**Kick-off: enclosed dip coating bench**

A young coatings company wants its process running at its first customers this year. It needs an enclosed wet bench with three stations, each with a chemical bath and a rinse. At one station the bench itself dips the basket, carries it from chemical to rinse and dips it again. At the other two the operator hangs the basket, and the bench keeps it moving in a heated bath.

**Work**
- Wet load 5 kg per basket; cassettes up to 200 x 100 mm and 90 mm high, always fully covered.
- Automatic station: up to 300 mm/s across, 200 mm/s up and down.
- Heated baths: 80 °C within an hour; 40 mm up-and-down stroke against 100 N, the basket's weight included.

**Site**
- At most 2.3 m wide, 1.45 m deep and 2.25 m high, everything included. At most 550 kg dry; rolled into place, then levelled.
- 380 V three-phase by an IEC 60309 32 A inlet, connected load 7.3 kW. Water at 4 bar in 32 mm pipe. Separate 63 mm drains for rinse water and acid. Two 200 mm exhaust ducts. Compressed air in 8 mm tube.

**Safety and upkeep**
- Dilute acids. Vapour stays out of the room and away from drives and electrics.
- A leak of all three chemical baths stays inside the bench.
- Opening the window or a front door stops the motion.
- Any tank can be exchanged from the front, with the cabinet left standing.

**Making it**
- 20 a year, mid-priced: cost counts, but a bench that is down at a customer costs more.
- The maker is a plastics fabricator. No part can earn a moulding tool at this volume, and its router can't take the largest cabinet panels.

## Design

**What has to be moved, and how far**

The basket weighs about 0.7 kg and the head that holds it 0.3 kg, so with 5 kg of wet work the arm carries 60 N. Baths and rinses stand in two rows, 320 mm apart. The lift is 250 mm. At the top the basket's underside clears the deck by 25 mm. At the bottom the foot of the work is 161 mm under the rinse's weir notches and 109 mm under the cold bath's level probe. Both cover 90 mm of work.

**Keeping the drive out of the vapour**

A gantry under the ceiling would reach every station, but its rails and motors would hang in acid vapour over open baths. A drive behind the baths needs 320 mm of stroke plus the column's own depth, and only 190 mm is left behind the exhaust plenum. So the drive stands in a dry bay to the left, and one arm reaches in through the side wall. The price is that it serves the left station only, which is all the brief asks.

The arm is a 30 x 30 x 2 tube in coated 316 stainless. From its root to the head's middle is 398 mm. Stress is 60 x 398 x 15 / 29,400 = 12 MPa, and sag in the tube about 0.2 mm.

The arm travels only when raised, so the cover over the wall's service opening needs just an inverted U-shaped slot. A 140 mm square baffle floats on the arm between two slotted plates and stops splashes. Elsewhere the exhaust draws air inward through the slot.

**Travel and lift**

Travel uses a 400 W servo, a 10:1 reducer and a 20-tooth, module 1.5 pinion on a fixed rack. It gives 1.27 x 10 x 0.88 / 0.015 = 745 N. About 30 kg moves, so 2 m/s² takes 60 N. At 300 mm/s the motor turns at 1,910 rpm of its 3,000.

The lift uses a 16 mm ball screw of 10 mm lead, belt-driven 1:1: 1.27 x 2π x 0.88 / 0.010 = 702 N against about 100 N of weight. At 200 mm/s it turns at 1,200 rpm. Such a screw runs back under load, so this motor has a spring-applied brake. The drives limit both axes to 300 N.

The column runs on two size 20 rails, 300 mm apart. The lift carriage has four size 15 blocks, 84 mm apart in height; the overhung load puts 60 x 453 / 84 = 324 N on each pair, little for such blocks. Plates and cheeks are milled 6061.

**A basket that needs no gripper**

A gripper would put a moving mechanism over the baths. Instead the basket's rod drops into two open hooks. A round rod would let the basket swing. This one has flats 16 mm apart in a 16.2 mm slot, so the basket's foot can move only 0.2 / 12 x 346 = 6 mm, within the 17 mm it has to the bath's wall and the 10 mm to the rinse's spray bars. Two cones under the rod centre it sideways. The agitators' cradles take the same rod.

**Shaking work in a hot bath**

An air cylinder would slide a wet rod through its seal at every stroke. A turning shaft needs only a lip seal, so each agitator is a Scotch yoke: an eccentric with 20 mm throw in a slotted polypropylene plate. The torque is 100 N x 0.020 m = 2 N m, against the gearmotor's 6 N m. Eccentric, guides and wear pad are HDPE. The motor sits in a tunnel that crosses the plenum and opens to the clean rear bay.

The cradle hangs the basket higher than the arm does when it dips. With the 280 mm vessel of the other baths, only 60 mm would be covered at the top of the stroke. The heated vessels are therefore 322 mm deep, which gives 102 mm at the top and 142 mm at the bottom.

**Heat, overflow and leaks**

Each heated bath spills over a notched weir into a sump. A pump returns the liquid through a 3 kW heater and a filter. About 21 litres take 21 x 4.19 x 60 / 3 = 1,760 s, or half an hour without losses.

Hot liquid lengthens the polypropylene drain. Over the 855 mm from its one anchor to the outlet, 60 K gives about 8 mm. It slides in its saddles, and a bellows under each chemical bath takes the sideways movement. The water pipe's wall sees under 2 MPa at 4 bar.

The base is a welded basin, 1,610 x 1,050 mm inside, with 60 mm curbs: about 100 litres. The chemical baths and their loops hold 60 to 70. Pumps and heaters stand on plinths above the curb.

**A shell cut from sheet**

Nothing earns a mould, so the cabinet is 10 mm flame-retardant polypropylene, routed and hot-gas welded. The front is too large for the router and is laser-cut in one piece; the back is routed as two halves and fused. Tank walls are single strips, bent hot at four corners, so no upright weld lies in a corner. Belt guard and cable clamps are printed in nylon powder.

A frame of 40 x 40 x 3 steel tube carries the load. Plastic grows more than steel, so M6 screws pass through 11 mm holes where the sheet is screwed to it. Shared by six castors, 550 kg is 92 kg on each. An uneven floor can leave only three of them loaded, one of these alone at the front or rear, where it bears 550 / 2 = 275 kg, or more if the weight lies off the middle. A castor for 150 kg would fall 125 kg short, so all six are low heavy-duty ones for 350 kg. Front and rear castors stand 1,030 mm apart and their wheels trail by 20 mm, so the weight may lie (350 / 550 - 1 / 2) x 1,030 - 20 = 120 mm off the middle; by the parts' masses it lies within 50 mm. The wheels, 32 mm wide, swing past the levelling feet with 7 mm to spare when these are raised 5 mm off the floor, but with only 90 - 35 - √(51² + 16²) = 1.5 mm when the pads are at axle height. If the swivels' play uses that up, the feet must move outward on their plates. Once the bench is in place, the levelling feet lift them 5 mm clear.

**Guards, wiring and supplies**

Four clear PVC panes run in two tracks. Stacked in pairs they leave 720 to 730 mm open, at the left, middle or right. Magnetic switches on panes and front doors cut the drives' torque, the brake's supply, the agitators and the pilot valves.

Switchgear has its own dry cubicle behind a locked door. Ten cables reach the column through an energy chain of 60 mm radius, 7.5 times the thickest. Hoses, pumps and valves stay in the base. Heaters take 6,000 W, servos 800, the 24 V supply 240, and pumps, agitators and lamp 216: 7.26 kW. Servos, agitators and 24 V supply count here by their output, without losses.

**Building it, and getting a tank out**

The order is frame, basin with pipework, drives, inner walls, ceiling, roof and front, then tanks through the window, agitators, panes, sides and back. Switchgear goes in as one plate through its own door.

To exchange a tank, lift the panes and bend them out of the upper track, lift out the deck plate, undo the tank's screws, unions, hoses and any probe cables, and take the tank out by the window. At the left station the arm's head comes off first; at a heated tank, the yoke with its guides and cradle.

**Check against the brief**

- Size: met, at 2,078 x 1,285 x 2,020 mm over pipes, buttons, inlet and exhaust collars.
- Dry mass: estimated at 480 kg; to be weighed, with the load on each castor. Rolling: met by calculation, on an uneven floor too.
- Load, speeds, stroke and force: met by calculation.
- Cassettes: met. The tray is 234 x 124 mm inside, and the least cover is 102 mm. Taller work needs longer hangers.
- 80 °C within an hour: to be tested, since losses aren't counted.
- Connected load: missed at full output. The 7.3 kW leave 1,134 W for servos, agitators and 24 V supply, which put out 1,090 and would have to be 96% efficient. Their rated inputs must be summed, then smaller units chosen or the buyer asked for more.
- Supplies: met. The plant's drain connections must give by 8 mm.
- Dilute acids: resistance not shown. The hoses' material must be named, and polypropylene, seals and hoses checked against the buyer's acids at 80 °C.
- Leak: met, about 100 litres against 70.
- Vapour: to be tested with the plant's exhaust; a pressure switch watches the plenum.
- Stop on opening: met in the circuit at the doors, missed at the window. The panes aren't locked, and a hand at 1.6 m/s covers the 100 mm from the window's face to the basket in 0.06 s; to stop 30 kg from 300 mm/s by then takes 150 N, and the travel has no brake. Before release the panes need locks that open only at standstill. Still to be worked out are a bolt for each pane that also keeps it from being lifted out, proof of standstill on an axis that coasts, and a release for when the power fails. The model still lacks these locks.
- Tank exchange: met, but slower at the heated baths.
- Downtime: open until an endurance run gives the wear life of the agitators' HDPE parts, and with it the spares to supply.
- Price: not costed. One basket is included; running all three stations takes two more.

design.py (build123d, millimetres) builds the pieces and their assembly, and ends with product, the parts list, where each made piece names the folder of its shop programs. Its other words: bodies: what moves as one, the first standing still; joins: how the copies of a body hold; joints: a tree, each at 0 in the pose drawn; stops: copies that meet at the end of a range; loops: pins that close a linkage; couples: gears, screws, belts and cables; cables: drawn only; order: each copy with the way it comes from, and how far; show: about six seconds of the product at work; along: threaded on before the wire is fixed; carries: the load of its use; yearly: how many are made in a year; spec: the ratings, loads, sizes and flows of such a product; drives: what moves each axis; tools: tool points with their payload; unit: two parts of one bought reducer or screw. Part 1 of 6:

FILE: design.py
"""Enclosed three-station wet bench: six baths, a two-axis dipping arm and two agitators."""

import math
from functools import cache

from build123d import *


# ---- Cabinet. Its panels are drawn from the cabinet's datum: the window's middle, the front face and the floor.
SHEET = 10
ROUTER_R = 5  # inside corners
FLOAT_HOLE = 11  # where sheet is screwed to the frame: takes up the weldment's error and the sheet's growth
LEFT_X, BASE_X, RIGHT_X = -1150, -900, 875
HEIGHT, BAY_Z = 1885, 545  # the drive bay overhangs the base
DEPTH, SKIRT_Z = 1200, 90
WINDOW_X, SILL_Z, WINDOW_TOP = 800, 915, 1525
DECK_Z, REAR_Y = 900, 760
CEILING_Z, PLENUM_Y, PLENUM_END_X = 1558, 990, 845
INNER_X, ROOF_Z, BACK_Y = RIGHT_X - SHEET, HEIGHT - SHEET, DEPTH - SHEET
STATIONS = (-500, 0, 500)
FRONT_ROW, REAR_ROW = 170, 490
HEATED = STATIONS[1:]
FRONT_OPENING, REAR_OPENING = (360, 200), (400, 240)
RIM_W, RIM_H = 12, 12
VENT = (210, 10)
LOW_VENTS = [(x, z) for x in (-565, -245, 245, 685) for z in (934, 965, 996)]
HIGH_VENTS, HIGH_VENT_Z = ((-575, 210), (-255, 210), (25, 160), (315, 210), (645, 210)), 1490
DECK_WELL_X, DECK_WELL_YS, DECK_PLAY = 775, (36, 664), 1  # the deck's middle lifts out, and the tanks after it
DECK_WELL_Y, DRIP_GROOVE, DRIP_INSET = sum(DECK_WELL_YS) / 2, (3, 2), 2
GUTTER, GUTTER_WALL, GUTTER_OFFSET = (32, 30), 4, 4  # it runs all round under the deck's seam, its middle so far outside it
GUTTER_DEPTHS, GUTTER_OUTLET = (19, 23, 26), REAR_ROW - DECK_WELL_Y  # it falls from the middle of front and rear, by the corners, to an outlet at each end
GUTTER_X, GUTTER_Y, GUTTER_Z = DECK_WELL_X + GUTTER_OFFSET, DECK_WELL_YS[1] - DECK_WELL_Y + GUTTER_OFFSET, DECK_Z - SHEET - GUTTER[1]
DOOR_TOP, DOOR_GAP = 595, 3
DOOR_BOTTOM, MULLION_X, HINGE_ZS, HINGE_LEAF = 150, 30, (230, 480), 6
DOOR_W, DOOR_H = (WINDOW_X - MULLION_X - 3 * DOOR_GAP) / 2, DOOR_TOP - DOOR_BOTTOM - 2 * DOOR_GAP
HATCH, FILTER_HATCH, BAY_HATCH, HATCH_LAP = (760, 460), (760, 580), (760, 1000), 30
BACK_HATCHES, FILTER_HATCH_AT, BAY_HATCH_AT, ROOF_HATCHES = ((250, 1320), (-400, 470)), (400, 485), (395, 1180), ((-400, 490), (400, 490))
EXHAUST_D, EXHAUSTS = 200, ((-400, 880), (400, 880))
BASE_VENTS = ((-600, 880), (250, 880))  # through these the plenum draws on the wet base
LAMP_AT, LAMP, LAMP_FLANGE, RIB_H, RIB_Y = (0, 300), (900, 120), (964, 170), 50, 100
LAMP_SCREWS = [(x, y) for x in range(-468, 469, 156) for y in (-75, 75)]
LAMP_SLOT_L = 8  # the middle pair of screws places the lamp; the others pass through slots along it
CABLE_PORT_AT, CABLE_PORT = (490, 1700), (200, 150)  # in the left wall, from the drive bay to the header
AIR_AT = (-520, 740)  # on the back
PRESSURE_AT, PLENUM_DRAIN_AT = (250, 1470), (-295, 790)  # on the plenum's back and in its floor
LOOM_BRACKET, LOOM_BRACKET_XS, LOOM_BRACKET_Y = (120, 135), (-300, 150), 1128  # in the rear bay

# ---- Panes
PANE_W, PANE_T, PANE_H = 440, 6, 641
PANE_XS, PANE_YS = (150, 590), (17.5, 28.5)
PANE_VENT_PITCH, PANE_VENT_Z, PANE_PULL_X, PANE_PULL_Z, PULL_DEPTH = 80, 1410, 160, 1220, 2.5
TRACK_W, GROOVE_W, LOW_GROOVE, HIGH_GROOVE = 26, 6.6, 5, 28
PANE_Z = DECK_Z + SHEET - LOW_GROOVE
JAMB_X = PANE_XS[1] + PANE_W / 2
PANE_TRAVEL = PANE_XS[0] - PANE_W / 2 + WINDOW_X
PANE_STEP = (PANE_XS[1] - PANE_XS[0] + PANE_TRAVEL) / 3
MAGNET_D, MAGNET_T, MAGNET_Z = 8, 3, PANE_H - 6
PANE_SWITCHES = [(PANE_XS[1] - k * PANE_STEP, (sum(PANE_YS) - MAGNET_T) / 2) for k in (3, 2, 1, 0)]  # over the middle of each shut pane
PANE_SWITCH_L, PANE_SWITCH_SINK = 36, 4  # its face lies in the upper track, 14 from the magnet
PANE_CATCH, PANE_CATCH_ZS = (10, 40, 4), (35, 85)  # a pair of panes is shut when it is drawn apart until its catches meet
PANE_CATCH_X = (PANE_STEP + PANE_CATCH[0]) / 2

# ---- Frame of 40 x 40 x 3 tube
TUBE, TUBE_WALL, TUBE_R = 40, 3, 5
RIVET_NUT_D, RIVET_NUT_HEAD, RIVET_NUT_L, BOLT_ACCESS_D = 9, 11, 14, 14
FRAME_X0, FRAME_X1 = BASE_X + SHEET, INNER_X
END_XS = (FRAME_X0 + TUBE / 2, FRAME_X1 - TUBE / 2)
RAIL_YS = (SHEET + TUBE / 2, BACK_Y - TUBE / 2)
SILL_RAIL_Z, TOP_RAIL_Z, BAY_RAIL_Z = 120, 790, BAY_Z + SHEET + TUBE / 2
FRAME_TOP, BASIN_Z = TOP_RAIL_Z + TUBE / 2, SILL_RAIL_Z + TUBE / 2
CROSS_L, POST_L = RAIL_YS[1] - RAIL_YS[0] - TUBE, TOP_RAIL_Z - SILL_RAIL_Z - TUBE
CROSS_XS, BEARER_YS = (-290, 290), (330, 630)
SIDE_SCREW_YS, BASIN_SCREW_YS = (200, 600, 1000), (300, 900)
FOOT_PLATE, FOOT_XS = (180, 110, 10), (-780, 0, 755)
FOOT_AT, CASTOR_AT, CASTOR_HOLES = (-55, 20), (35, 20), (60, 45)
ROBOT_POST_YS, ROBOT_POST_TOP = (90, 700), 1450

# ---- Tanks and pipework
TANK_Z, TANK_WALL, TANK_R, BATH_DEPTH = 570, 8, 20, 280
HOT_BATH_DEPTH = 322  # a heated bath's weir stands inside its rim: a basket on the cradle is 102 under the notches at the top of the stroke, 142 at the bottom
VESSEL, COLLAR, RINSE_COLLAR, WELD_LEDGE = (356, 196), (436, 256), (436, 240), 6
FLANGE_X, FLANGE_YS, TANK_SCREWS = 225, (-150, 159), ((-150, 160), (150, 160))  # each screw holds two flanges down on the middle bearer
WEIR_Z, TROUGH_FLOOR = TANK_Z + SHEET + BATH_DEPTH, FRAME_TOP + SHEET
COLLAR_H = DECK_Z - SHEET - TROUGH_FLOOR
NOTCH_PITCH, NOTCH_W, NOTCH_H, NOTCHES = 30, 16, 8, (10, 4)
INLET_X, OVERFLOW_X, MAKE_UP_AT, STANDPIPE_Z = -110, 197, (-197, -55), 870
# A basket with its rated load displaces 2.6 litres. Sump and trough take 3.4 between the make-up point and the standpipe's lip; the cold bath takes 3.2 above its level probe
SUMP, SUMP_H, SUMP_WALL, SUMP_R, SUMP_X, SUMP_MOUTH, MOUTH_X = (80, 226), 240, 5, 15, 226, (16, 180), 200
SUMP_Z, SUMP_FLANGE_X = FRAME_TOP - SUMP_H, SUMP_X + SUMP[0] / 2 + 4
PROBE_X, PROBE_Y, PROBE_THREAD, BATH_PROBE_L, SUMP_PROBE_L, MAKE_UP_POINT, PT100_L = 161, 30, 10, 70, 210, 25, 250
PROBE_BOSS_D, PROBE_BOSS_HOLE, PROBE_BOSS_X, PROBE_BOSS_TOP = 24, 24.2, 245, STANDPIPE_Z + 4  # outside the collar and under the deck plate, where nothing pours on the probes' heads
DRAIN_D, INLET_D, OVERFLOW_D, MANIFOLD_D, WATER_D, SPRAY_D, TAP_D = 32, 20, 25, 63, 32, 16, 14
PIPE_WALL = {16: 2, 20: 2, 25: 2.5, 32: 3, 63: 4}
PIPE_HOLE = {16: 16.3, 20: 20.3, 25: 25.3, 32: 32.3}  # pipe to ISO 15494 is up to 0.3 over its size
STUB_L, COUPLING_L, GLAND_D, UNION_L, COCK_L, BASE_VENT_L = 50, 30, 12, 54, 70, 90
STUB_Z = TANK_Z + SHEET - STUB_L
SPRAY_Y, SPRAY_Z, SPRAY_FROM, SPRAY_TO, ELBOW_X, JET_D = 91, 874, -224, 240, 250, 1.5
GRID, GRID_T, GRID_R, GRID_POST_X = (290, 160, 25), 5, 10, 70
MANIFOLD_Z, FALL, MANIFOLD_FROM, PIPE_END = 253, 1 / 100, -740, RIGHT_X + 40  # the drains pass the middle station at this height, and fall to the right
WATER_Y, WATER_Z, NIPPLE_L, NIPPLE_FOOT, TAP_DROP, MAIN_VALVE_X = 680, 510, 36, 26, 44, 795
FILL_XS = [x + INLET_X for x in STATIONS] + [STATIONS[0] - INLET_X]
MAKE_UP_XS, SPRAY_XS = [170, 640], [-250, 250, 700]
DRAIN_VALVE_L, INLET_VALVE_L, SOCKET = 120, 90, 14
DRAIN_VALVE_Z = STUB_Z + SOCKET - DRAIN_VALVE_L / 2
INLET_VALVE_Z = WATER_Z - TAP_DROP + SOCKET - INLET_VALVE_L / 2
PIPE_FOOT_Z, NIPPLE_Y = MANIFOLD_Z + 19, REAR_ROW + NIPPLE_FOOT
DROP_FOOT_Z = PIPE_FOOT_Z - 3
DROP_L = DRAIN_VALVE_Z - DRAIN_VALVE_L / 2 + SOCKET - DROP_FOOT_Z
NIPPLE_XS = [PLENUM_DRAIN_AT[0]] + [x - 60 for x in HEATED]  # on the acid drain: condensate, and the cocks of each hot loop
GUTTER_NIPPLE_XS = (-650, GUTTER_X)  # upright on the acid drain
SADDLE_XS, SADDLE_TOP, SADDLE_PLAY, OUTLET_HOLE = (-570, 570), MANIFOLD_Z + 55, 1, 66
DRAIN_ANCHOR_X = 60  # the drains are fast here alone: 60 K moves the acid drain's ends by 8, and a bath's bellows by 5 at most
BASIN_YS, CURB_XS, CURB_H, BASIN_DRAIN_AT = (55, 1145), (-WINDOW_X - SHEET, 820), 60, (700, 250)
PLINTH, PLINTH_Y, PLINTH_LEG_H, PLINTH_LEG_X = (300, 240, 25), 930, 105, 90  # what stands on it is above the basin's rim, and drains by gravity
PUMP_X, HEATER_X, PLINTH_X, LEAK_AT = -202, -40, -125, (-300, 1080)
PUMP_HOLES, HEATER_HOLES = (118, 90), (80, 80)
PLINTH_TOP = BASIN_Z + SHEET + PLINTH_LEG_H + PLINTH[2]
FILTER_X, FILTER_Y, FILTER_TOP = 130, 1050, 765  # it hangs by its head just inside its hatch, with 280 free under the bowl for a 254 cartridge
FILTER_PAD_Y, FILTER_PORT_Z, FILTER_HOLES, FILTER_THREAD_L, FILTER_BRACKET = -64, -28, (44, 24), 16, (70, 98, 20)  # from the middle of the head's top

# ---- Dipping arm
ARM, ARM_WALL, ARM_R, ARM_Z, ARM_END = 30, 2, 3, 1360, -422
TRAVEL, LIFT, OVERRUN = REAR_ROW - FRONT_ROW, 250, 3
SLOT_GAP, BUFFER_STROKE = 4, 8  # round the arm: toward the slot's tongue, and past the buffers
COVER_X, COVER_YS, COVER_ZS = -770, (40, 600), (975, CEILING_Z - 3)
COVER_GAP, COVER_STRIP = COVER_X + WINDOW_X - 2 * SHEET, 20
COVER_SCREWS = [(y, z) for y in (COVER_YS[0] + 28, COVER_YS[1] - 28) for z in (COVER_ZS[0] + 28, COVER_ZS[1] - 28)]
PLUG_AT, PLUG_D, PLUG_SHANK = (FRONT_ROW + TRAVEL / 2, ARM_Z - LIFT / 2), 64, 30
BAFFLE_GAP, BAFFLE_T = 9, 8  # what is left before the cover's rear upright when the buffer is pressed home
BAFFLE = 2 * (COVER_YS[1] - COVER_STRIP - BAFFLE_GAP - BUFFER_STROKE - OVERRUN - REAR_ROW)
HEAD_L, HEAD_W, HEAD_BASE_T, HEAD_ROOF, HEAD_SLOT, THUMB_X, THUMB_L = 120, 48, 12, 12, ARM + 0.4, 34, 16
HEAD_Z, DIMPLE = ARM / 2 + HEAD_BASE_T, (6.4, 0.8)  # the thumb screws' tips find two dimples in the arm
HOOK_SPAN, HOOK_W, HOOK_PLATE_T, HOOK_DROP, HOOK_WINDOW, HOOK_FRONT, HOOK_BACK = 130, 27, 12, 112, 50, -22, 23
ROD_D, ROD_DROP = 20, 89
PEG_D, PEG_SUNK, PEG_CONE = 12, 8, 10  # two cones under the rod lead it into hooks or cradle from 6 aside
PEG_X = HOOK_SPAN / 2 + 1 + PEG_D / 2
ROD_FLATS, ROD_FLATS_L, HOOK_SLOT, HOOK_LIP = 16, 164, 16.2, 8  # flats key the rod in hooks and cradle, so that the basket can't swing against a bath
ROD_Z = ARM_Z - ROD_DROP
BASKET_L, HANGER_W, STEM_W, LEG_W = 250, 146, 48, 18
HANGER_TOP, HANGER_NECK, HANGER_SHOULDER, HANGER_CROTCH, HANGER_FOOT = 19, -72, -140, -155, -346
TRAY_W, TRAY_H, TRAY_T, TRAY_Z, TRAY_BAR_D, TRAY_BAR_Y = 140, 48, 8, 933, 16, 38

# ---- Travel and lift drives
COLUMN_Z, COLUMN_H = ARM_Z - LIFT / 2, 470
RAIL_X, RAIL_SEAT, RAIL_PITCH = -1070, 2, 60
BED, BED_Y = (650, 400, 15), sum(ROBOT_POST_YS) / 2
BED_FACE = RAIL_X + RAIL_SEAT
BED_BACK = BED_FACE - BED[2]
BED_BOLT_ZS = (-100, 0, 100)
ROBOT_POST_X = BED_BACK - TUBE / 2
GUIDES = {  # profile rails, by size: rail height, block height, width and length, its hole pattern and thread, rail length
    20: dict(rail_h=17.5, height=30, width=44, length=77.5, holes=(36, 32), thread=5, seat=9, rail_l=580),
    15: dict(rail_h=15, height=28, width=34, length=61.4, holes=(26, 26), thread=4, seat=9.7, rail_l=460)}
TRAVEL_RAIL_ZS, TRAVEL_BLOCK_YS = (-150, 150), (0, 130)
PLATE_T, CARRIAGE_YS = 15, (-70, 170)
CARRIAGE_X = RAIL_X + GUIDES[20]["height"]
COLUMN_X = CARRIAGE_X + PLATE_T
MODULE, PINION_TEETH, BACKLASH, PINION_W, PINION_HUB = 1.5, 20, 0.1, 20, 14
PINION_R = MODULE * PINION_TEETH / 2
MOTOR_Y, PINION_Z, REDUCTION = 115, -35, 10
RACK, RACK_L, RACK_GAPS, RACK_SCREW_YS, RACK_SCREW_DROP = 25, 400, 83, (-160, -80, 0, 80, 160), 13.5
RACK_Y, RACK_Z = FRONT_ROW + MOTOR_Y + TRAVEL / 2, COLUMN_Z + PINION_Z - PINION_R
SERVO, SERVO_PILOT, SERVO_PCD, SERVO_SHAFT, SERVO_FLANGE = 60, 50, 70, 14, 8
TRAVEL_MOTOR_L, LIFT_MOTOR_L = 115, 155
REDUCER_L, REDUCER_PILOT, REDUCER_PCD, REDUCER_SHAFT_L = 80, 40, 52, 35
PINION_GUARD, PINION_GUARD_T, PINION_GUARD_SCREWS = (92, 30), 25, ((-36, 12), (36, 12))
DOG, DOG_AT, DOG_SCREWS = (30, 60, 20), (70, 60), (-18, 18)
BUFFER_D, BUFFER_L, BUFFER_Z, STOP, STOP_SCREWS = 20, 25, 75, (20, 50, 25), (-16, 16)
BUFFER_YS = (FRONT_ROW + DOG_AT[0] - DOG[0] / 2 - OVERRUN, REAR_ROW + DOG_AT[0] + DOG[0] / 2 + OVERRUN)
STOP_YS = (BUFFER_YS[0] - BUFFER_L - STOP[0] / 2, BUFFER_YS[1] + BUFFER_L + STOP[0] / 2)
SENSOR_L, SENSOR_HOLE, SENSOR_GAP, SENSOR_Z, LIMIT_Z = 50, 8.5, 1, 38, 56
SENSOR_LEAD, LIMIT_LAG = 2, 1.5  # an end sensor is half covered so far before the working stroke ends, a limit switch so far after
SENSOR_YS = (BUFFER_YS[0] + OVERRUN + SENSOR_LEAD, sum(BUFFER_YS) / 2, BUFFER_YS[1] - OVERRUN - SENSOR_LEAD)
LIMIT_YS = (BUFFER_YS[0] + OVERRUN - LIMIT_LAG, BUFFER_YS[1] - OVERRUN + LIMIT_LAG)
TRAVEL_SENSORS = [(y, SENSOR_Z) for y in SENSOR_YS] + [(y, LIMIT_Z) for y in LIMIT_YS]
CHEEK_T, CHEEK_H, CHEEK_Y = 20, 72, 50
CHEEK_SCREW_ZS, CHEEK_DOWEL_ZS, CHEEK_END_SCREWS = (-200, -70, 70, 200), (-135, 135), (15, 50)
CHEEK_DOWEL_DEPTH, DOWEL_SLOT = 12, (8, 6.02)  # of two dowels the lower places a piece; the upper only clocks it, in a slot along the line between them
SCREW_X, SCREW_D, SCREW_LEAD = -950, 16, 10
LIFT_RAIL_X = COLUMN_X + CHEEK_H
SLIDE_X = LIFT_RAIL_X + GUIDES[15]["height"]
SLIDE, LIFT_BLOCK_ZS = (140, COLUMN_H - LIFT - 2 * (BUFFER_L + OVERRUN)), (-42, 42)
COLUMN_FOOT, COLUMN_TOP = COLUMN_Z - COLUMN_H / 2, COLUMN_Z + COLUMN_H / 2
COLUMN_HEAD_T, END_PLATE_X, BUFFER_X = 20, 47, 33
BEARING_TOP = COLUMN_TOP + COLUMN_HEAD_T
CAP_D, CAP_T, CAP_PCD = 52, 5, 40
FIXED_SEAT = 15.8  # the bearing pair stands 0.2 proud, so that the cap clamps it
MOTOR_PLATE_T, MOTOR_PLATE_SCREWS = 8, [(x, y) for x in (-42, 38) for y in (42, 68)]
PULLEY_TEETH, BELT_PITCH, BELT_W, PULLEY_Z = 24, 5, 15, BEARING_TOP + 11
GUARD, GUARD_WALL, GUARD_SCREWS = (60, 30), 3, [(x, MOTOR_Y) for x in (-38, 38)]
PULLEY_R = PULLEY_TEETH * BELT_PITCH / math.tau - 0.6
NUT_BLOCK, NUT_D, NUT_PCD = (54, 56, 50), 28, 38
NUT_BLOCK_SCREWS = [(y, z) for y in (-20, 20) for z in (1, 17)]
LIFT_SENSORS = [(x, side * (LIFT / 2 + NUT_BLOCK[2] / 2 + past)) for x, past in ((-980, -SENSOR_LEAD), (-998, LIMIT_LAG)) for side in (-1, 1)]
ARM_FLANGE, ARM_BOLTS, ARM_DOWELS = (68, 100, 12), (44, 76), ((0, -38), (0, 38))
ARM_ROOT = SLIDE_X + PLATE_T + ARM_FLANGE[2]
TROUGH, TROUGH_X, STEEL_T = (120, 650, 30), -965, 2
LOOP_CABLES, LOOP_PITCH = (8, 3.5, 6, 3.5, 8, 3.5, 6, 3.5, 5, 5), 8.5
CLAMP, CLAMP_Y, CLAMP_SCREWS = (108, 16, 7), 660, ((-47, 0), (47, 0))
CHAIN, CHAIN_WALL, CHAIN_PITCH, CHAIN_TAB = (104, 13), 2, 20, 12  # the energy chain's section, its links, and its end tabs under the clamps
LOOP_R, LOOP_Z = 60, FRAME_TOP + STEEL_T + CHAIN_WALL + CLAMP[2]
BRACKET_Y, BRACKET_SCREW_ZS, ANCHOR_STUD_Z = 135, (-223, -203), -250
LOOP_Y = FRONT_ROW + BRACKET_Y - LOOP_R

# ---- Agitators, drawn from the shaft's axis on the plate's face
AGITATOR_Y, AGITATOR_Z, THROW, CRANK_ANGLES = 600, 1355, 20, (180, 90)
FACE_W, FACE_TOP, FACE_BOTTOM, FACE_T, FACE_R = 220, 85, -165, 20, 25
FACE_SCREWS = [(x, y) for x in (-98, 98) for y in range(-105, 56, 40)]
ECCENTRIC_D, ECCENTRIC_T, SLIDING_PLAY = 72, 26, 0.3
YOKE, YOKE_T, STEM, STEM_END = (128, 100), 20, 30, -245
STRIP, STRIP_LIP, STRIP_SCREWS = (12, 135, 26), 5, (-40, 40)
STRIP_AT = ((YOKE[0] + STRIP[0]) / 2 + SLIDING_PLAY, FACE_TOP - STRIP[1] / 2)
PAD_D, PAD_SUNK, PAD_Y = 25, 6, -148  # the wear pad behind the stem
GUIDE, GUIDE_Y, GUIDE_BODY, GUIDE_SCREWS = (124, 70, 8), -127, (52, 32), ((-50, 22), (50, 22), (-36, -14), (36, -14))
GUIDE_R, GUIDE_RIB = 8, 5
FOOT, FOOT_Y, CRADLE, CRADLE_GROOVE, CRADLE_LEAD, CRADLE_RELIEF = (130, 60, 12), -240, (95, 24), 17, 2, 3
TUNNEL, TUNNEL_R, TUNNEL_FLANGE_T, TUNNEL_WINDOW = (208, 238), 30, 20, (140, 168)
CORD, CORD_GROOVE, CORD_LINE, CORD_R = 4, (5.4, 3), (176, 220), 20  # the O-ring on the tunnel's flange is squeezed by a quarter
TUNNEL_Y, TUNNEL_L = (FACE_TOP + FACE_BOTTOM) / 2, PLENUM_Y + SHEET - AGITATOR_Y - FACE_T - TUNNEL_FLANGE_T
TUNNEL_Z = AGITATOR_Z + TUNNEL_Y
FLANGE_SCREWS = [(x, TUNNEL_Y + y) for x in range(-54, 55, 36) for y in (-96, 96)]  # from inside the tunnel, they close the seal's top and bottom
HOUSING, HOUSING_L, HOUSING_SCREWS, HOUSING_SINK, GEARMOTOR_PCD, GEARMOTOR_PILOT = 80, 60, (48, 48), 7, 94, 27
SHAFT_D, SHAFT_HUB_D, SHAFT_TIP, SHAFT_SENSOR, SHAFT_SCREW = 15, 20, 22, -FACE_T - 29, -FACE_T - 45

# ---- Control panel
PANEL_XS, PANEL_ZS, PANEL_T = (-555, 275), (1570, 1845), 3
PANEL_SCREWS = [(x, z) for x in (PANEL_XS[0] + 12, PANEL_XS[1] - 12) for z in (1585, 1707.5, 1830)]
PANEL_STUD_AT = (-515, 1600)
SCREEN_AT, SCREEN_BEZEL, SCREEN_CUTOUT, DISPLAY = (-154, 1712), (280, 210), (260, 190), (202, 154)
SCREEN_LAMPS, SCREEN_LAMP_D = [(118, z) for z in (-25, -42, -59)], 5
CONTROLLERS, CONTROLLER_CUTOUT = ((-477, 1803), (46, 1803)), 45
RED_BUTTONS = ((-412, 1631), (-358, 1803), (-396, 1761), (-358, 1761), (167, 1803), (127, 1761), (167, 1761))
GREEN_BUTTONS = ((-374, 1631), (-396, 1803), (46, 1694), (28, 1631), (128, 1631), (167, 1631))
WHITE_BUTTONS = ((-477, 1740), (-477, 1694), (-450, 1631), (46, 1740), (64, 1631), (127, 1803))
SELECTORS = ((-377, 1703), (147, 1703))
BUZZER_AT, STOP_AT, RESET_AT, RUN_LAMP_AT = (229, 1803), (229, 1742), (229, 1684), (229, 1634)
SMALL_DEVICES = RED_BUTTONS + GREEN_BUTTONS + WHITE_BUTTONS + SELECTORS
LARGE_DEVICES = (BUZZER_AT, STOP_AT, RESET_AT, RUN_LAMP_AT)

# ---- Switchgear cubicle: the rear of the drive bay, walled off from all that is wet, with a locked door in the left side
GEAR_Y, GEAR_FLOOR_Z, GEAR_XS = 800, FRAME_TOP + SHEET, (LEFT_X + SHEET, -WINDOW_X - SHEET)
GEAR_DOOR_YS, GEAR_DOOR_ZS, GEAR_HINGE_ZS, DOOR_STOP, LOCK_INSET = (820, 1160), (880, 1850), (1000, 1365, 1730), (30, 930), 35
GEAR_DOOR = (GEAR_DOOR_YS[1] - GEAR_DOOR_YS[0] - 2 * DOOR_GAP, GEAR_DOOR_ZS[1] - GEAR_DOOR_ZS[0] - 2 * DOOR_GAP)
ISOLATOR_AT, MAINS_AT, FAN_AT, FAN_HOLES = (-1095, 1000), (-1085, 870), (-1000, 1700), 105  # on the back
MAINS_BODY, MAINS_HOLES = 53, (60, 60)  # IEC 60309 inlet, 32 A
FRAME_STUD_AT = (END_XS[0], RAIL_YS[1])
ENTRY, ENTRY_WINDOW, ENTRY_SCREWS, ENTRY_GRID, ENTRY_PITCH = (180, 114, 8), (146, 90), (164, 90), (10, 6), 14  # membrane cable entries
FRONT_ENTRY_AT, REAR_ENTRY_AT, FLOOR_ENTRY_AT = (-1055, 1700), (1095, 880), (-640, 1067)  # to the drive bay, to the rear bay, and from there to the base
BACKPLATE_W, BACKPLATE_ZS, SPACER_L = 320, (945, 1840), 20  # on the backplate, x runs toward the front and y is the height
BACKPLATE_X, BACKPLATE_Y = GEAR_XS[1] - SPACER_L - STEEL_T, sum(GEAR_DOOR_YS) / 2
SPACERS = [(x, z) for x in (-140, 140) for z in (960, 1460, 1820)]
DIN_ZS, DIN_L, DIN_H, DIN_SCREW_XS = (1020, 1150, 1295, 1410, 1510), 310, 7.5, (-110, 110)
DRIVE_XS, DRIVE_Z, DRIVE, DRIVE_HOLES = (105, 25), 1700, (55, 170, 150), 184
BOARD_AT, BOARD, BOARD_HOLES, STANDOFF_L = (-85, 1700), (110, 80, 1.6), (100, 70), 10
MODULES = {  # rail, place, width, height, depth, terminals in a row
    "contactor 2": (0, -132, 45, 80, 90, 4), "contactor 1": (0, -86, 45, 80, 90, 4), "branches": (0, 10, 144, 85, 70, 8), "main": (0, 119, 72, 85, 70, 4),
    "ssr 2": (1, -130, 45, 90, 110, 2), "ssr 1": (1, -76, 45, 90, 110, 2), "relays": (1, -12, 64, 80, 75, 4), "fuses": (1, 58, 66, 80, 75, 8), "supply": (1, 125, 60, 125, 115, 4),
    "plc": (2, -100, 110, 90, 85, 16), "io": (2, 4, 96, 90, 85, 16), "valves": (2, 68, 30, 90, 85, 4), "safety": (2, 118, 68, 100, 115, 12),
    "panel": (3, 0, 300, 60, 60, 40), "field": (4, -60, 184, 60, 60, 30), "earth": (4, 95, 100, 60, 45, 12)}
STANDOFF_D, CLINCH_D, STUD_D, BACKPLATE_STUD_AT = 4.2, 5.4, 5, (-85, 1590)
BOARD_TERMINALS = {"supply": (-36, 31), "release": (-16, 31), "level 1": (7, 31), "level 2": (33, 31),
                   "brake": (-34, -31), "in 1": (-14, -31), "out 1": (1, -31), "in 2": (19, -31), "out 2": (34, -31)}

CLEARANCE = {3: 3.4, 4: 4.5, 5: 5.5, 6: 6.6, 8: 9}
COUNTERBORE = {4: 8, 5: 10, 6: 11}
PITCH = {3: 0.5, 4: 0.7, 5: 0.8, 6: 1, 8: 1.25, 10: 1.5, 16: 2}

UP, DOWN, FRONT, BACK, LEFT, RIGHT = (0, 0, 1), (0, 0, -1), (0, -1, 0), (0, 1, 0), (-1, 0, 0), (1, 0, 0)
STANDING = (Align.CENTER, Align.CENTER, Align.MIN)
CUT = Mode.SUBTRACT


# ======== Drawing aids

def at(x, y, z, way=UP, along=None):
    """A place whose z looks along way; on an upright face its y points up."""
    return Location(Plane((x, y, z), x_dir=along or {BACK: LEFT, RIGHT: BACK, LEFT: FRONT}.get(way, RIGHT), z_dir=way))


def corners(size, centre=(0, 0)):
    return [(centre[0] + i * size[0] / 2, centre[1] + j * size[1] / 2) for i in (-1, 1) for j in (-1, 1)]


def bolt_circle(d):
    """Four places on a pitch circle, at 45 degrees."""
    return corners((d / math.sqrt(2),) * 2)


def about(centre, points):
    return [(centre[0] + u, centre[1] + v) for u, v in points]


def row(count, pitch):
    return [(k - (count - 1) / 2) * pitch for k in range(count)]


def rail_holes(size):
    return row(int(GUIDES[size]["rail_l"] // RAIL_PITCH) + 1, RAIL_PITCH)


def drain_z(x):
    """The height of both drains' axes."""
    return MANIFOLD_Z - FALL * x


def span(u0, u1, v0, v1, radius=0, mode=Mode.ADD):
    """In a sketch: the rectangle between these edges."""
    with Locations(((u0 + u1) / 2, (v0 + v1) / 2)):
        if radius:
            RectangleRounded(abs(u1 - u0), abs(v1 - v0), radius, mode=mode)
        else:
            Rectangle(abs(u1 - u0), abs(v1 - v0), mode=mode)


def windows(size, points, radius=ROUTER_R):
    """In a sketch: openings with round corners."""
    with Locations(*points):
        RectangleRounded(*size, radius, mode=CUT)


def holes(d, points):
    """In a sketch: round holes."""
    with Locations(*points):
        Circle(d / 2, mode=CUT)


def slots(length, width, points, angle=0, mode=CUT):
    """In a sketch: slots with round ends."""
    with Locations(*points):
        SlotOverall(length, width, rotation=angle, mode=mode)


def round_off(sketch, points, radius=ROUTER_R):
    """In a sketch: rounds the corners that lie at these points."""
    fillet([v for v in sketch.vertices() if any(math.dist((v.X, v.Y), p) < 0.01 for p in points)], radius)


def block(x0, x1, y0, y1, z0, z1, mode=Mode.ADD):
    """In a part: the box between these faces."""
    with Locations(((x0 + x1) / 2, (y0 + y1) / 2, (z0 + z1) / 2)):
        Box(abs(x1 - x0), abs(y1 - y0), abs(z1 - z0), mode=mode)


def boss(d, length, points, way=UP):
    """In a part: cylinders that stand on the points and rise along way."""
    with Locations(*[at(*p, way) for p in points]):
        Cylinder(d / 2, length, align=STANDING)


def bore(d, depth, points, way=UP):
    """In a part: holes from the points into a face that looks along way."""
    with Locations(*[at(*p, way) for p in points]):
        Cylinder(d / 2, depth, align=(Align.CENTER, Align.CENTER, Align.MAX), mode=CUT)


def on(z, points):
    return [(x, y, z) for x, y in points]


def turned(*profile):
    """A solid of revolution about z, from its half section (radius, z)."""
    with BuildPart() as part:
        with BuildSketch(Plane.XZ):
            Polygon(*profile, align=None)
        revolve(axis=Axis.Z)
    return part.part


def plain_plate(width, height, thickness=SHEET):
    with BuildPart() as part:
        with BuildSketch():
            Rectangle(width, height)
        extrude(amount=thickness)
    return part.part


def hatch_screws(size):
    """Three along the top and the bottom; a tall hatch has one more at each side."""
    return [(i * (size[0] - HATCH_LAP) / 2, j * (size[1] - HATCH_LAP) / 2) for i in (-1, 0, 1) for j in (-1, 0, 1) if j or (i and size[1] > size[0])]


def hatch_opening(centre, size=HATCH):
    """In a sketch: the opening and the tapped holes for one hatch."""
    windows((size[0] - 2 * HATCH_LAP, size[1] - 2 * HATCH_LAP), [centre], 20)
    holes(5, about(centre, hatch_screws(size)))


def entry_opening(centre, upright=False):
    """In a sketch: the window and the tapped holes for one cable entry."""
    way = -1 if upright else 1
    windows(ENTRY_WINDOW[::way], [centre])
    holes(5, corners(ENTRY_SCREWS[::way], centre))


def arm_slot(sketch):
    """In a sketch: the inverted U in which the arm runs."""
    inner, outer = ARM / 2 + SLOT_GAP, ARM / 2 + OVERRUN + BUFFER_STROKE
    low = ARM_Z - LIFT - outer
    outline = [(FRONT_ROW - outer, low), (FRONT_ROW + inner, low), (FRONT_ROW + inner, ARM_Z - inner), (REAR_ROW - inner, ARM_Z - inner),
               (REAR_ROW - inner, low), (REAR_ROW + outer, low), (REAR_ROW + outer, ARM_Z + outer), (FRONT_ROW - outer, ARM_Z + outer)]
    Polygon(*outline, align=None, mode=CUT)
    round_off(sketch, outline)
    holes(PLUG_SHANK, [PLUG_AT])


def base_outline(sketch):
    """In a sketch: the cabinet below the sill, with the drive bay's overhang."""
    span(LEFT_X, RIGHT_X, BAY_Z, SILL_Z)
    span(BASE_X, RIGHT_X, SKIRT_Z, BAY_Z)
    round_off(sketch, [(BASE_X, BAY_Z)])


# ======== Shell: white polypropylene, hot-gas welded

def make_front():
    with BuildPart() as part:
        with BuildSketch() as sketch:
            base_outline(sketch)
            span(LEFT_X, RIGHT_X, SILL_Z, HEIGHT)
            span(-WINDOW_X, WINDOW_X, SILL_Z, WINDOW_TOP, 2, CUT)
            span(PANEL_XS[0] + 24, PANEL_XS[1] - 24, PANEL_ZS[0] + 12, PANEL_ZS[1] - 12, ROUTER_R, CUT)
            holes(4, PANEL_SCREWS)
            for side in (-1, 1):
                span(side * MULLION_X, side * WINDOW_X, DOOR_BOTTOM, DOOR_TOP, ROUTER_R, CUT)
        extrude(amount=SHEET)
    return part.part


def make_upper_back():
    with BuildPart() as part:
        with BuildSketch():
            span(LEFT_X, RIGHT_X, SILL_Z, HEIGHT)
            hatch_opening(BACK_HATCHES[0])
            holes(22.5, [ISOLATOR_AT])
            slots(90, 10, about(FAN_AT, [(0, v) for v in row(5, 18)]))
            holes(CLEARANCE[4], corners((FAN_HOLES, FAN_HOLES), FAN_AT))
        extrude(amount=SHEET)
    return part.part


def make_lower_back():
    with BuildPart() as part:
        with BuildSketch() as sketch:
            base_outline(sketch)
            hatch_opening(BACK_HATCHES[1])
            hatch_opening(FILTER_HATCH_AT, FILTER_HATCH)
            holes(MAINS_BODY, [MAINS_AT])
            holes(5, corners(MAINS_HOLES, MAINS_AT))
            holes(16, [AIR_AT])
        extrude(amount=SHEET)
    return part.part


def make_right_side():
    with BuildPart() as part:
        with BuildSketch():
            span(SHEET, BACK_Y, SKIRT_Z, ROOF_Z)
            holes(FLOAT_HOLE, [(y, z) for y in SIDE_SCREW_YS for z in (SILL_RAIL_Z, TOP_RAIL_Z)])
            holes(OUTLET_HOLE, [(y, round(drain_z(RIGHT_X))) for y in (FRONT_ROW, REAR_ROW)])  # the drains slide in them
            holes(PIPE_HOLE[WATER_D], [(WATER_Y, WATER_Z)])
        extrude(amount=SHEET)
    return part.part


def make_bay_side():
    with BuildPart() as part:
        with BuildSketch():
            span(SHEET, BACK_Y, BAY_Z, ROOF_Z)
            hatch_opening(BAY_HATCH_AT, BAY_HATCH)
            span(*GEAR_DOOR_YS, *GEAR_DOOR_ZS, ROUTER_R, CUT)
        extrude(amount=SHEET)
    return part.part


def make_base_side():
    with BuildPart() as part:
        with BuildSketch():
            span(SHEET, BACK_Y, SKIRT_Z, BAY_Z)
            holes(FLOAT_HOLE, [(y, SILL_RAIL_Z) for y in SIDE_SCREW_YS])
        extrude(amount=SHEET)
    return part.part


def make_bay_floor():
    return plain_plate(FRAME_X0 - LEFT_X - SHEET, BACK_Y - SHEET)


def make_roof():
    with BuildPart() as part:
        with BuildSketch():
            span(LEFT_X, RIGHT_X, SHEET, BACK_Y)
            for centre in ROOF_HATCHES:
                hatch_opening(centre)
            holes(EXHAUST_D, EXHAUSTS)
        extrude(amount=SHEET)
    return part.part


def hatch(size, vented):
    with BuildPart() as part:
        with BuildSketch():
            RectangleRounded(*size, 15)
            holes(CLEARANCE[5], hatch_screws(size))
            if vented:
                slots(*VENT, [(u, v - size[1] / 2) for u in (-150, 150) for v in (70, 100, 130)])
        extrude(amount=SHEET)
    return part.part


def make_hatch():  # the exhaust draws room air in through its slots
    return hatch(HATCH, vented=True)


def make_filter_hatch():  # both filters' bowls come out by it
    return hatch(FILTER_HATCH, vented=True)


def make_roof_hatch():  # over the lamp
    return hatch(HATCH, vented=False)


def make_bay_hatch():  # opens the drive bay above, below and behind the travel bed
    return hatch(BAY_HATCH, vented=True)


def make_door():
    """Drawn from its hinged edge; a finger slot lies by the free edge."""
    with BuildPart() as part:
        with BuildSketch():
            span(0, DOOR_W, -DOOR_H / 2, DOOR_H / 2, 3)
            slots(110, 22, [(DOOR_W - 40, 0)], 90)
        extrude(amount=SHEET)
    return part.part


def make_gear_door():  # drawn from its hinged edge; the fan's air leaves by the slots
    width, height = GEAR_DOOR
    with BuildPart() as part:
        with BuildSketch():
            span(0, width, -height / 2, height / 2, 3)
            slots(*VENT, [(width / 2, v - height / 2) for v in (40, 70, 100)])
            holes(22.5, [(width - LOCK_INSET, 0)])
        extrude(amount=SHEET)
    return part.part


def make_door_stop():  # the lock's tongue turns behind it
    return plain_plate(*DOOR_STOP)


def make_gear_floor():  # the frame's earth stud stands in its hole
    with BuildPart() as part:
        with BuildSketch():
            span(*GEAR_XS, GEAR_Y - SHEET, BACK_Y)
            holes(24, [FRAME_STUD_AT])
        extrude(amount=SHEET)
    return part.part


def make_gear_wall():
    with BuildPart() as part:
        with BuildSketch():
            span(*GEAR_XS, GEAR_FLOOR_Z, ROOF_Z)
            entry_opening(FRONT_ENTRY_AT, upright=True)
        extrude(amount=SHEET)
    return part.part


def make_left_wall():  # with the slot cover off, its opening gives the way to arm, motors, rails and belt; it is notched over the frame's four top tubes
    with BuildPart() as part:
        with BuildSketch():
            span(SHEET, BACK_Y, FRAME_TOP - TUBE, ROOF_Z)
            windows((TUBE + 2, 2 * TUBE), [(y, FRAME_TOP - TUBE) for y in BEARER_YS])
            windows((2 * TUBE + 2, 2 * TUBE), [(y, FRAME_TOP - TUBE) for y in (SHEET, BACK_Y)])
            span(COVER_YS[0] + COVER_STRIP, COVER_YS[1] - COVER_STRIP, COVER_ZS[0] + COVER_STRIP, COVER_ZS[1] - COVER_STRIP, 60, CUT)
            holes(9, COVER_SCREWS)  # the cover is set to the arm's path
            windows(CABLE_PORT, [CABLE_PORT_AT], 20)
            entry_opening(REAR_ENTRY_AT)
        extrude(amount=SHEET)
    return part.part


def make_base_partition():  # carries the left wall on down to the basin's curb, and so shuts the wet base off from the drives
    with BuildPart() as part:
        with BuildSketch():
            span(SHEET, BACK_Y, BASIN_Z + 3, FRAME_TOP - TUBE)
            span(BASIN_YS[0] - 1, BASIN_YS[1] + 1, 0, BASIN_Z + SHEET + CURB_H, ROUTER_R, CUT)
        extrude(amount=SHEET)
    return part.part


def make_slot_cover():
    with BuildPart() as part:
        with BuildSketch() as sketch:
            span(*COVER_YS, *COVER_ZS)
            arm_slot(sketch)
        extrude(amount=SHEET)
    return part.part


def make_slot_plate():  # the slot cover's back
    with BuildPart() as part:
        add(make_slot_cover())
        bore(5, SHEET, on(SHEET, COVER_SCREWS))
    return part.part


def make_cover_upright():
    return plain_plate(COVER_STRIP, COVER_ZS[1] - COVER_ZS[0], COVER_GAP)


def make_cover_sill():
    return plain_plate(COVER_YS[1] - COVER_YS[0] - 2 * COVER_STRIP, COVER_STRIP, COVER_GAP)


def make_tongue_plug():
    """Ties the tongues inside the two slots together."""
    head, shank, length = PLUG_D / 2, PLUG_SHANK / 2 - 0.05, 2 * SHEET + COVER_GAP + 4
    return turned((0, -length), (shank - 1, -length), (shank, 1 - length), (shank, 0), (head, 0), (head, 7), (head - 1, 8), (0, 8))


def make_rear_wall():
    with BuildPart() as part:
        with BuildSketch():
            span(-WINDOW_X, INNER_X, FRAME_TOP + SHEET, ROOF_Z)
            slots(*VENT, LOW_VENTS)
            for x, length in HIGH_VENTS:
                slots(length, VENT[1], [(x, HIGH_VENT_Z)])
            windows(TUNNEL, [(x, TUNNEL_Z) for x in HEATED], TUNNEL_R)
        extrude(amount=SHEET)
    return part.part


def make_plenum_back():
    with BuildPart() as part:
        with BuildSketch():
            span(-WINDOW_X, INNER_X, FRAME_TOP + SHEET, ROOF_Z)
            windows(TUNNEL, [(x, TUNNEL_Z) for x in HEATED], TUNNEL_R)
            holes(12, [PRESSURE_AT])
        extrude(amount=SHEET)
    return part.part


def make_plenum_end():  # shuts the plenum while the right side is still off, so that all its wet seams can be welded
    return plain_plate(PLENUM_Y - REAR_Y - SHEET, ROOF_Z - TROUGH_FLOOR)


def make_plenum_floor():  # it runs on to the back, and so shuts the wet base off from the rear bay
    with BuildPart() as part:
        with BuildSketch():
            span(-WINDOW_X, INNER_X, REAR_Y, BACK_Y)
            holes(PIPE_HOLE[INLET_D], [PLENUM_DRAIN_AT])  # condensate is piped to the acid drain
            holes(MANIFOLD_D - 2 * PIPE_WALL[MANIFOLD_D], BASE_VENTS)
            entry_opening(FLOOR_ENTRY_AT)
        extrude(amount=SHEET)
    return part.part


def make_loom_bracket():  # the rear loom runs through it, and is tied to its rim
    with BuildPart() as part:
        with BuildSketch():
            Rectangle(*LOOM_BRACKET)
            windows((LOOM_BRACKET[0] - 30, LOOM_BRACKET[1] - 30), [(0, 0)], 10)
        extrude(amount=SHEET)
    return part.part


def make_deck():
    """The border that is welded to the walls."""
    with BuildPart() as part:
        with BuildSketch():
            span(-WINDOW_X, INNER_X, SHEET, REAR_Y)
            span(-DECK_WELL_X, DECK_WELL_X, *DECK_WELL_YS, ROUTER_R, CUT)
        extrude(amount=SHEET)
    return part.part


def make_deck_plate():
    """Lies on the tanks' collars and the gutter's inner wall; drips run off it into their troughs, or off its edge into the gutter."""
    size = 2 * (DECK_WELL_X - DECK_PLAY), DECK_WELL_YS[1] - DECK_WELL_YS[0] - 2 * DECK_PLAY
    with BuildPart() as part:
        with BuildSketch():
            with Locations((0, DECK_WELL_Y)):
                RectangleRounded(*size, ROUTER_R)
            windows(FRONT_OPENING, [(x, FRONT_ROW) for x in STATIONS])
            windows(REAR_OPENING, [(x, REAR_ROW) for x in STATIONS])
        extrude(amount=SHEET)
        groove = wall_ring([side - 2 * DRIP_INSET for side in size], ROUTER_R, DRIP_GROOVE[0])
        extrude(Pos(0, DECK_WELL_Y) * groove, DRIP_GROOVE[1], mode=CUT)  # keeps drops from creeping in under the plate
    return part.part


LONG_GUTTER_FLOOR = [(-GUTTER_X - GUTTER[0] / 2, GUTTER_DEPTHS[1]), (0, GUTTER_DEPTHS[0]), (GUTTER_X + GUTTER[0] / 2, GUTTER_DEPTHS[1])]
END_GUTTER_FLOOR = [(-GUTTER_Y - GUTTER[0] / 2, GUTTER_DEPTHS[1]), (GUTTER_OUTLET, GUTTER_DEPTHS[2]), (GUTTER_Y + GUTTER[0] / 2, GUTTER_DEPTHS[1])]


def gutter(floor):
    """A mitred channel along x with its outer side toward -y; its floor runs through these (place, depth)."""
    (width, height), end = GUTTER, floor[-1][0]
    with BuildPart() as part:
        with BuildSketch():
            Polygon((-end, -width / 2), (end, -width / 2), (end - width, width / 2), (width - end, width / 2), align=None)
        extrude(amount=height)
        with BuildSketch(Plane.XZ):
            Polygon(*[(x, height - depth) for x, depth in floor], (end, height), (-end, height), align=None)
        extrude(amount=width / 2 - GUTTER_WALL, both=True, mode=CUT)
    return part.part


def make_long_gutter():
    return gutter(LONG_GUTTER_FLOOR)


def make_end_gutter():  # its outlet is piped to the acid drain
    with BuildPart() as part:
        add(gutter(END_GUTTER_FLOOR))
        bore(PIPE_HOLE[INLET_D], GUTTER[1], [(GUTTER_OUTLET, 0, GUTTER[1])])
    return part.part


def make_bath_rim():
    with BuildPart() as part:
        with BuildSketch():
            RectangleRounded(REAR_OPENING[0] + RIM_W, REAR_OPENING[1] + RIM_W, 10)
            windows((REAR_OPENING[0] - RIM_W, REAR_OPENING[1] - RIM_W), [(0, 0)])
        extrude(amount=RIM_H)
    return part.part


def make_ceiling():
    with BuildPart() as part:
        with BuildSketch():
            span(-WINDOW_X, INNER_X, SHEET, REAR_Y)
            windows(LAMP, [LAMP_AT])
            holes(4, about(LAMP_AT, LAMP_SCREWS))
            holes(8, PANE_SWITCHES)
        extrude(amount=SHEET)
    return part.part


def make_ceiling_rib():  # keeps the ceiling up against the lamp's gasket
    return plain_plate(INNER_X + WINDOW_X, RIB_H)


def track(groove):
    with BuildPart() as part:
        length = INNER_X + WINDOW_X
        Box(length, TRACK_W, groove + 5, align=STANDING)
        for y in PANE_YS:
            middle = y - SHEET - TRACK_W / 2
            block(-length / 2, length / 2, middle - GROOVE_W / 2, middle + GROOVE_W / 2, 5, groove + 5, CUT)
    return part.part


def make_lower_track():
    return track(LOW_GROOVE)


def make_upper_track():
    """Holds 21 of a pane's edge, and leaves it room to lift out."""
    with BuildPart() as part:
        add(track(HIGH_GROOVE))
        bore(9, PANE_SWITCH_SINK, [(x - (INNER_X - WINDOW_X) / 2, SHEET + TRACK_W / 2 - y, 0) for x, y in PANE_SWITCHES], DOWN)
    return part.part


def make_jamb():
    return plain_plate(TRACK_W, WINDOW_TOP - DECK_Z - SHEET)


def make_pane():
    """Four air slots at the top, and a sunk finger pull at each side."""
    with BuildPart() as part:
        with BuildSketch():
            span(-PANE_W / 2, PANE_W / 2, 0, PANE_H, 2)
            slots(85, 12, [(u, PANE_VENT_Z - PANE_Z) for u in row(4, PANE_VENT_PITCH)], 90)
        extrude(amount=PANE_T)
        with BuildSketch(Plane.XY.offset(PANE_T)):
            slots(85, 22, [(side * PANE_PULL_X, PANE_PULL_Z - PANE_Z) for side in (-1, 1)], 90, Mode.ADD)
        extrude(amount=-PULL_DEPTH, mode=CUT)
        bore(MAGNET_D + 0.1, MAGNET_T, [(0, MAGNET_Z, PANE_T)])
    return part.part


def make_pane_catch():
    return plain_plate(*PANE_CATCH)

# ======== Frame: welded steel tube, each piece along x

def frame_tube(length, top=(), side=(), bolts=()):
    """Countersunk holes for rivet nuts in the top and the side; bolts pass the top and bear on the lower wall; a vent underneath."""
    with BuildPart() as part:
        with BuildSketch(Plane.YZ):
            RectangleRounded(TUBE, TUBE, TUBE_R)
            RectangleRounded(TUBE - 2 * TUBE_WALL, TUBE - 2 * TUBE_WALL, TUBE_R - TUBE_WALL, mode=CUT)
        extrude(amount=length / 2, both=True)
        bore(5, TUBE_WALL, [(0, 0, -TUBE / 2)], DOWN)
        if top or side:
            with Locations(*[at(x, 0, TUBE / 2) for x in top], *[at(x, -TUBE / 2, 0, FRONT) for x in side]):
                CounterSinkHole(RIVET_NUT_D / 2, RIVET_NUT_HEAD / 2, TUBE_WALL, 90)
        if bolts:
            bore(BOLT_ACCESS_D, TUBE_WALL, [(x, 0, TUBE / 2) for x in bolts])
            bore(CLEARANCE[8], TUBE_WALL, [(x, 0, -TUBE / 2) for x in bolts], DOWN)
    return part.part


FRAME_MID, BEARER_MID = (FRAME_X0 + FRAME_X1) / 2, sum(END_XS) / 2
TANK_SCREW_XS = [x + u for x in STATIONS for u, _ in TANK_SCREWS]
BEARER_L, BRACKET_L = END_XS[1] - END_XS[0] - TUBE, FRAME_X0 - BED_BACK
ROBOT_POST_L = ROBOT_POST_TOP - BAY_Z - SHEET
ROBOT_POST_Z = ROBOT_POST_TOP - ROBOT_POST_L / 2


def make_long_rail():
    return frame_tube(FRAME_X1 - FRAME_X0)


def make_bearer():
    return frame_tube(BEARER_L, top=[x - BEARER_MID for x in TANK_SCREW_XS])


def make_rear_bearer():
    return frame_tube(BEARER_L)


def make_end_rail():
    return frame_tube(CROSS_L, top=[y - DEPTH / 2 for y in BASIN_SCREW_YS], side=[y - DEPTH / 2 for y in SIDE_SCREW_YS])


def make_cross_rail():
    return frame_tube(CROSS_L)


def make_post():
    return frame_tube(POST_L)


def make_robot_bracket():
    return frame_tube(BRACKET_L, top=[TROUGH_X - BED_BACK - BRACKET_L / 2])


def make_robot_post():
    return frame_tube(ROBOT_POST_L, bolts=[COLUMN_Z + z - ROBOT_POST_Z for z in BED_BOLT_ZS])


def make_foot_plate():
    with BuildPart() as part:
        with BuildSketch():
            RectangleRounded(*FOOT_PLATE[:2], 5)
            holes(16, [FOOT_AT])
            holes(8, corners(CASTOR_HOLES, CASTOR_AT))
        extrude(amount=FOOT_PLATE[2])
    return part.part


# ======== Basin, tanks and pipework: polypropylene

def make_basin_floor():
    with BuildPart() as part:
        with BuildSketch():
            span(FRAME_X0, FRAME_X1, *BASIN_YS)
            holes(FLOAT_HOLE, [(x, y) for x in END_XS for y in BASIN_SCREW_YS])
            holes(PIPE_HOLE[DRAIN_D], [BASIN_DRAIN_AT])
        extrude(amount=SHEET)
    return part.part


def make_long_curb():
    return plain_plate(CURB_XS[1] - CURB_XS[0], CURB_H)


def make_end_curb():
    return plain_plate(BASIN_YS[1] - BASIN_YS[0] - 4 * SHEET, CURB_H)


def drain_seats(x, rear_edge):
    """In a sketch: a plate that stands on the basin's floor, with both drains on the bottom of its holes."""
    span(FRONT_ROW - 60, rear_edge, BASIN_Z + SHEET, SADDLE_TOP)
    holes(MANIFOLD_D + SADDLE_PLAY, [(y, drain_z(x + SHEET / 2) + SADDLE_PLAY / 2) for y in (FRONT_ROW, REAR_ROW)])


def saddle(x):
    with BuildPart() as part:
        with BuildSketch() as sketch:
            drain_seats(x, WATER_Y + 35)
            span(WATER_Y - 35, WATER_Y + 35, MANIFOLD_Z, WATER_Z + 30)
            round_off(sketch, [(WATER_Y - 35, SADDLE_TOP)], 30)
            holes(WATER_D + SADDLE_PLAY, [(WATER_Y, WATER_Z + SADDLE_PLAY / 2)])
        extrude(amount=SHEET)
    return part.part


def make_high_saddle():
    """Both drains and the water manifold slide through it."""
    return saddle(SADDLE_XS[0])


def make_saddle():
    """Both drains slide through it; the water manifold is welded to it, beside the main valve."""
    return saddle(SADDLE_XS[1])


def make_drain_anchor():
    """The one place where the drains are welded fast."""
    with BuildPart() as part:
        with BuildSketch():
            drain_seats(DRAIN_ANCHOR_X, REAR_ROW + 60)
        extrude(amount=SHEET)
    return part.part


def make_plinth():
    with BuildPart() as part:
        Box(*PLINTH, align=STANDING)
        for x, pattern in ((PUMP_X, PUMP_HOLES), (HEATER_X, HEATER_HOLES)):
            bore(6, 19, on(PLINTH[2], corners(pattern, (x - PLINTH_X, 0))))
    return part.part


def make_plinth_leg():
    return plain_plate(PLINTH[1], PLINTH_LEG_H)


def make_filter_bracket():
    """Hangs from the plenum's floor; drawn from the top of the filter's head."""
    (width, height, thickness), top = FILTER_BRACKET, FRAME_TOP - FILTER_TOP
    with BuildPart() as part:
        with BuildSketch():
            span(-width / 2, width / 2, top - height, top)
            holes(CLEARANCE[6], corners(FILTER_HOLES, (0, FILTER_PORT_Z)))
        extrude(amount=thickness)
    return part.part


def wall_ring(size, radius, wall):
    with BuildSketch() as sketch:
        RectangleRounded(*size, radius)
        RectangleRounded(size[0] - 2 * wall, size[1] - 2 * wall, radius - wall, mode=CUT)
    return sketch.sketch


def weir_notches(places, depth, mode=Mode.ADD):
    """In a sketch: V notches along the weir's edge."""
    with Locations(*[(u, depth) for u in places]):
        Polygon((-NOTCH_W / 2, 0), (0, -NOTCH_H), (NOTCH_W / 2, 0), align=None, mode=mode)


def vessel(depth):
    """One hot-bent strip with coved corners; the notched weir overflows on all four sides."""
    with BuildPart() as part:
        extrude(wall_ring(VESSEL, TANK_R, TANK_WALL), depth)
        for plane, count in zip((Plane.XZ, Plane.YZ), NOTCHES):
            with BuildSketch(plane):
                weir_notches(row(count, NOTCH_PITCH), depth)
            extrude(amount=VESSEL[0], both=True, mode=CUT)
    return part.part


def make_vessel():
    return vessel(BATH_DEPTH)


def make_hot_vessel():
    return vessel(HOT_BATH_DEPTH)


def make_vessel_floor():
    """The vessel is welded to it inside and outside."""
    with BuildPart() as part:
        with BuildSketch():
            RectangleRounded(VESSEL[0] + 2 * WELD_LEDGE, VESSEL[1] + 2 * WELD_LEDGE, TANK_R + WELD_LEDGE)
            holes(PIPE_HOLE[DRAIN_D], [(0, 0)])
            holes(PIPE_HOLE[INLET_D], [(INLET_X, 0)])
        extrude(amount=SHEET)
    return part.part
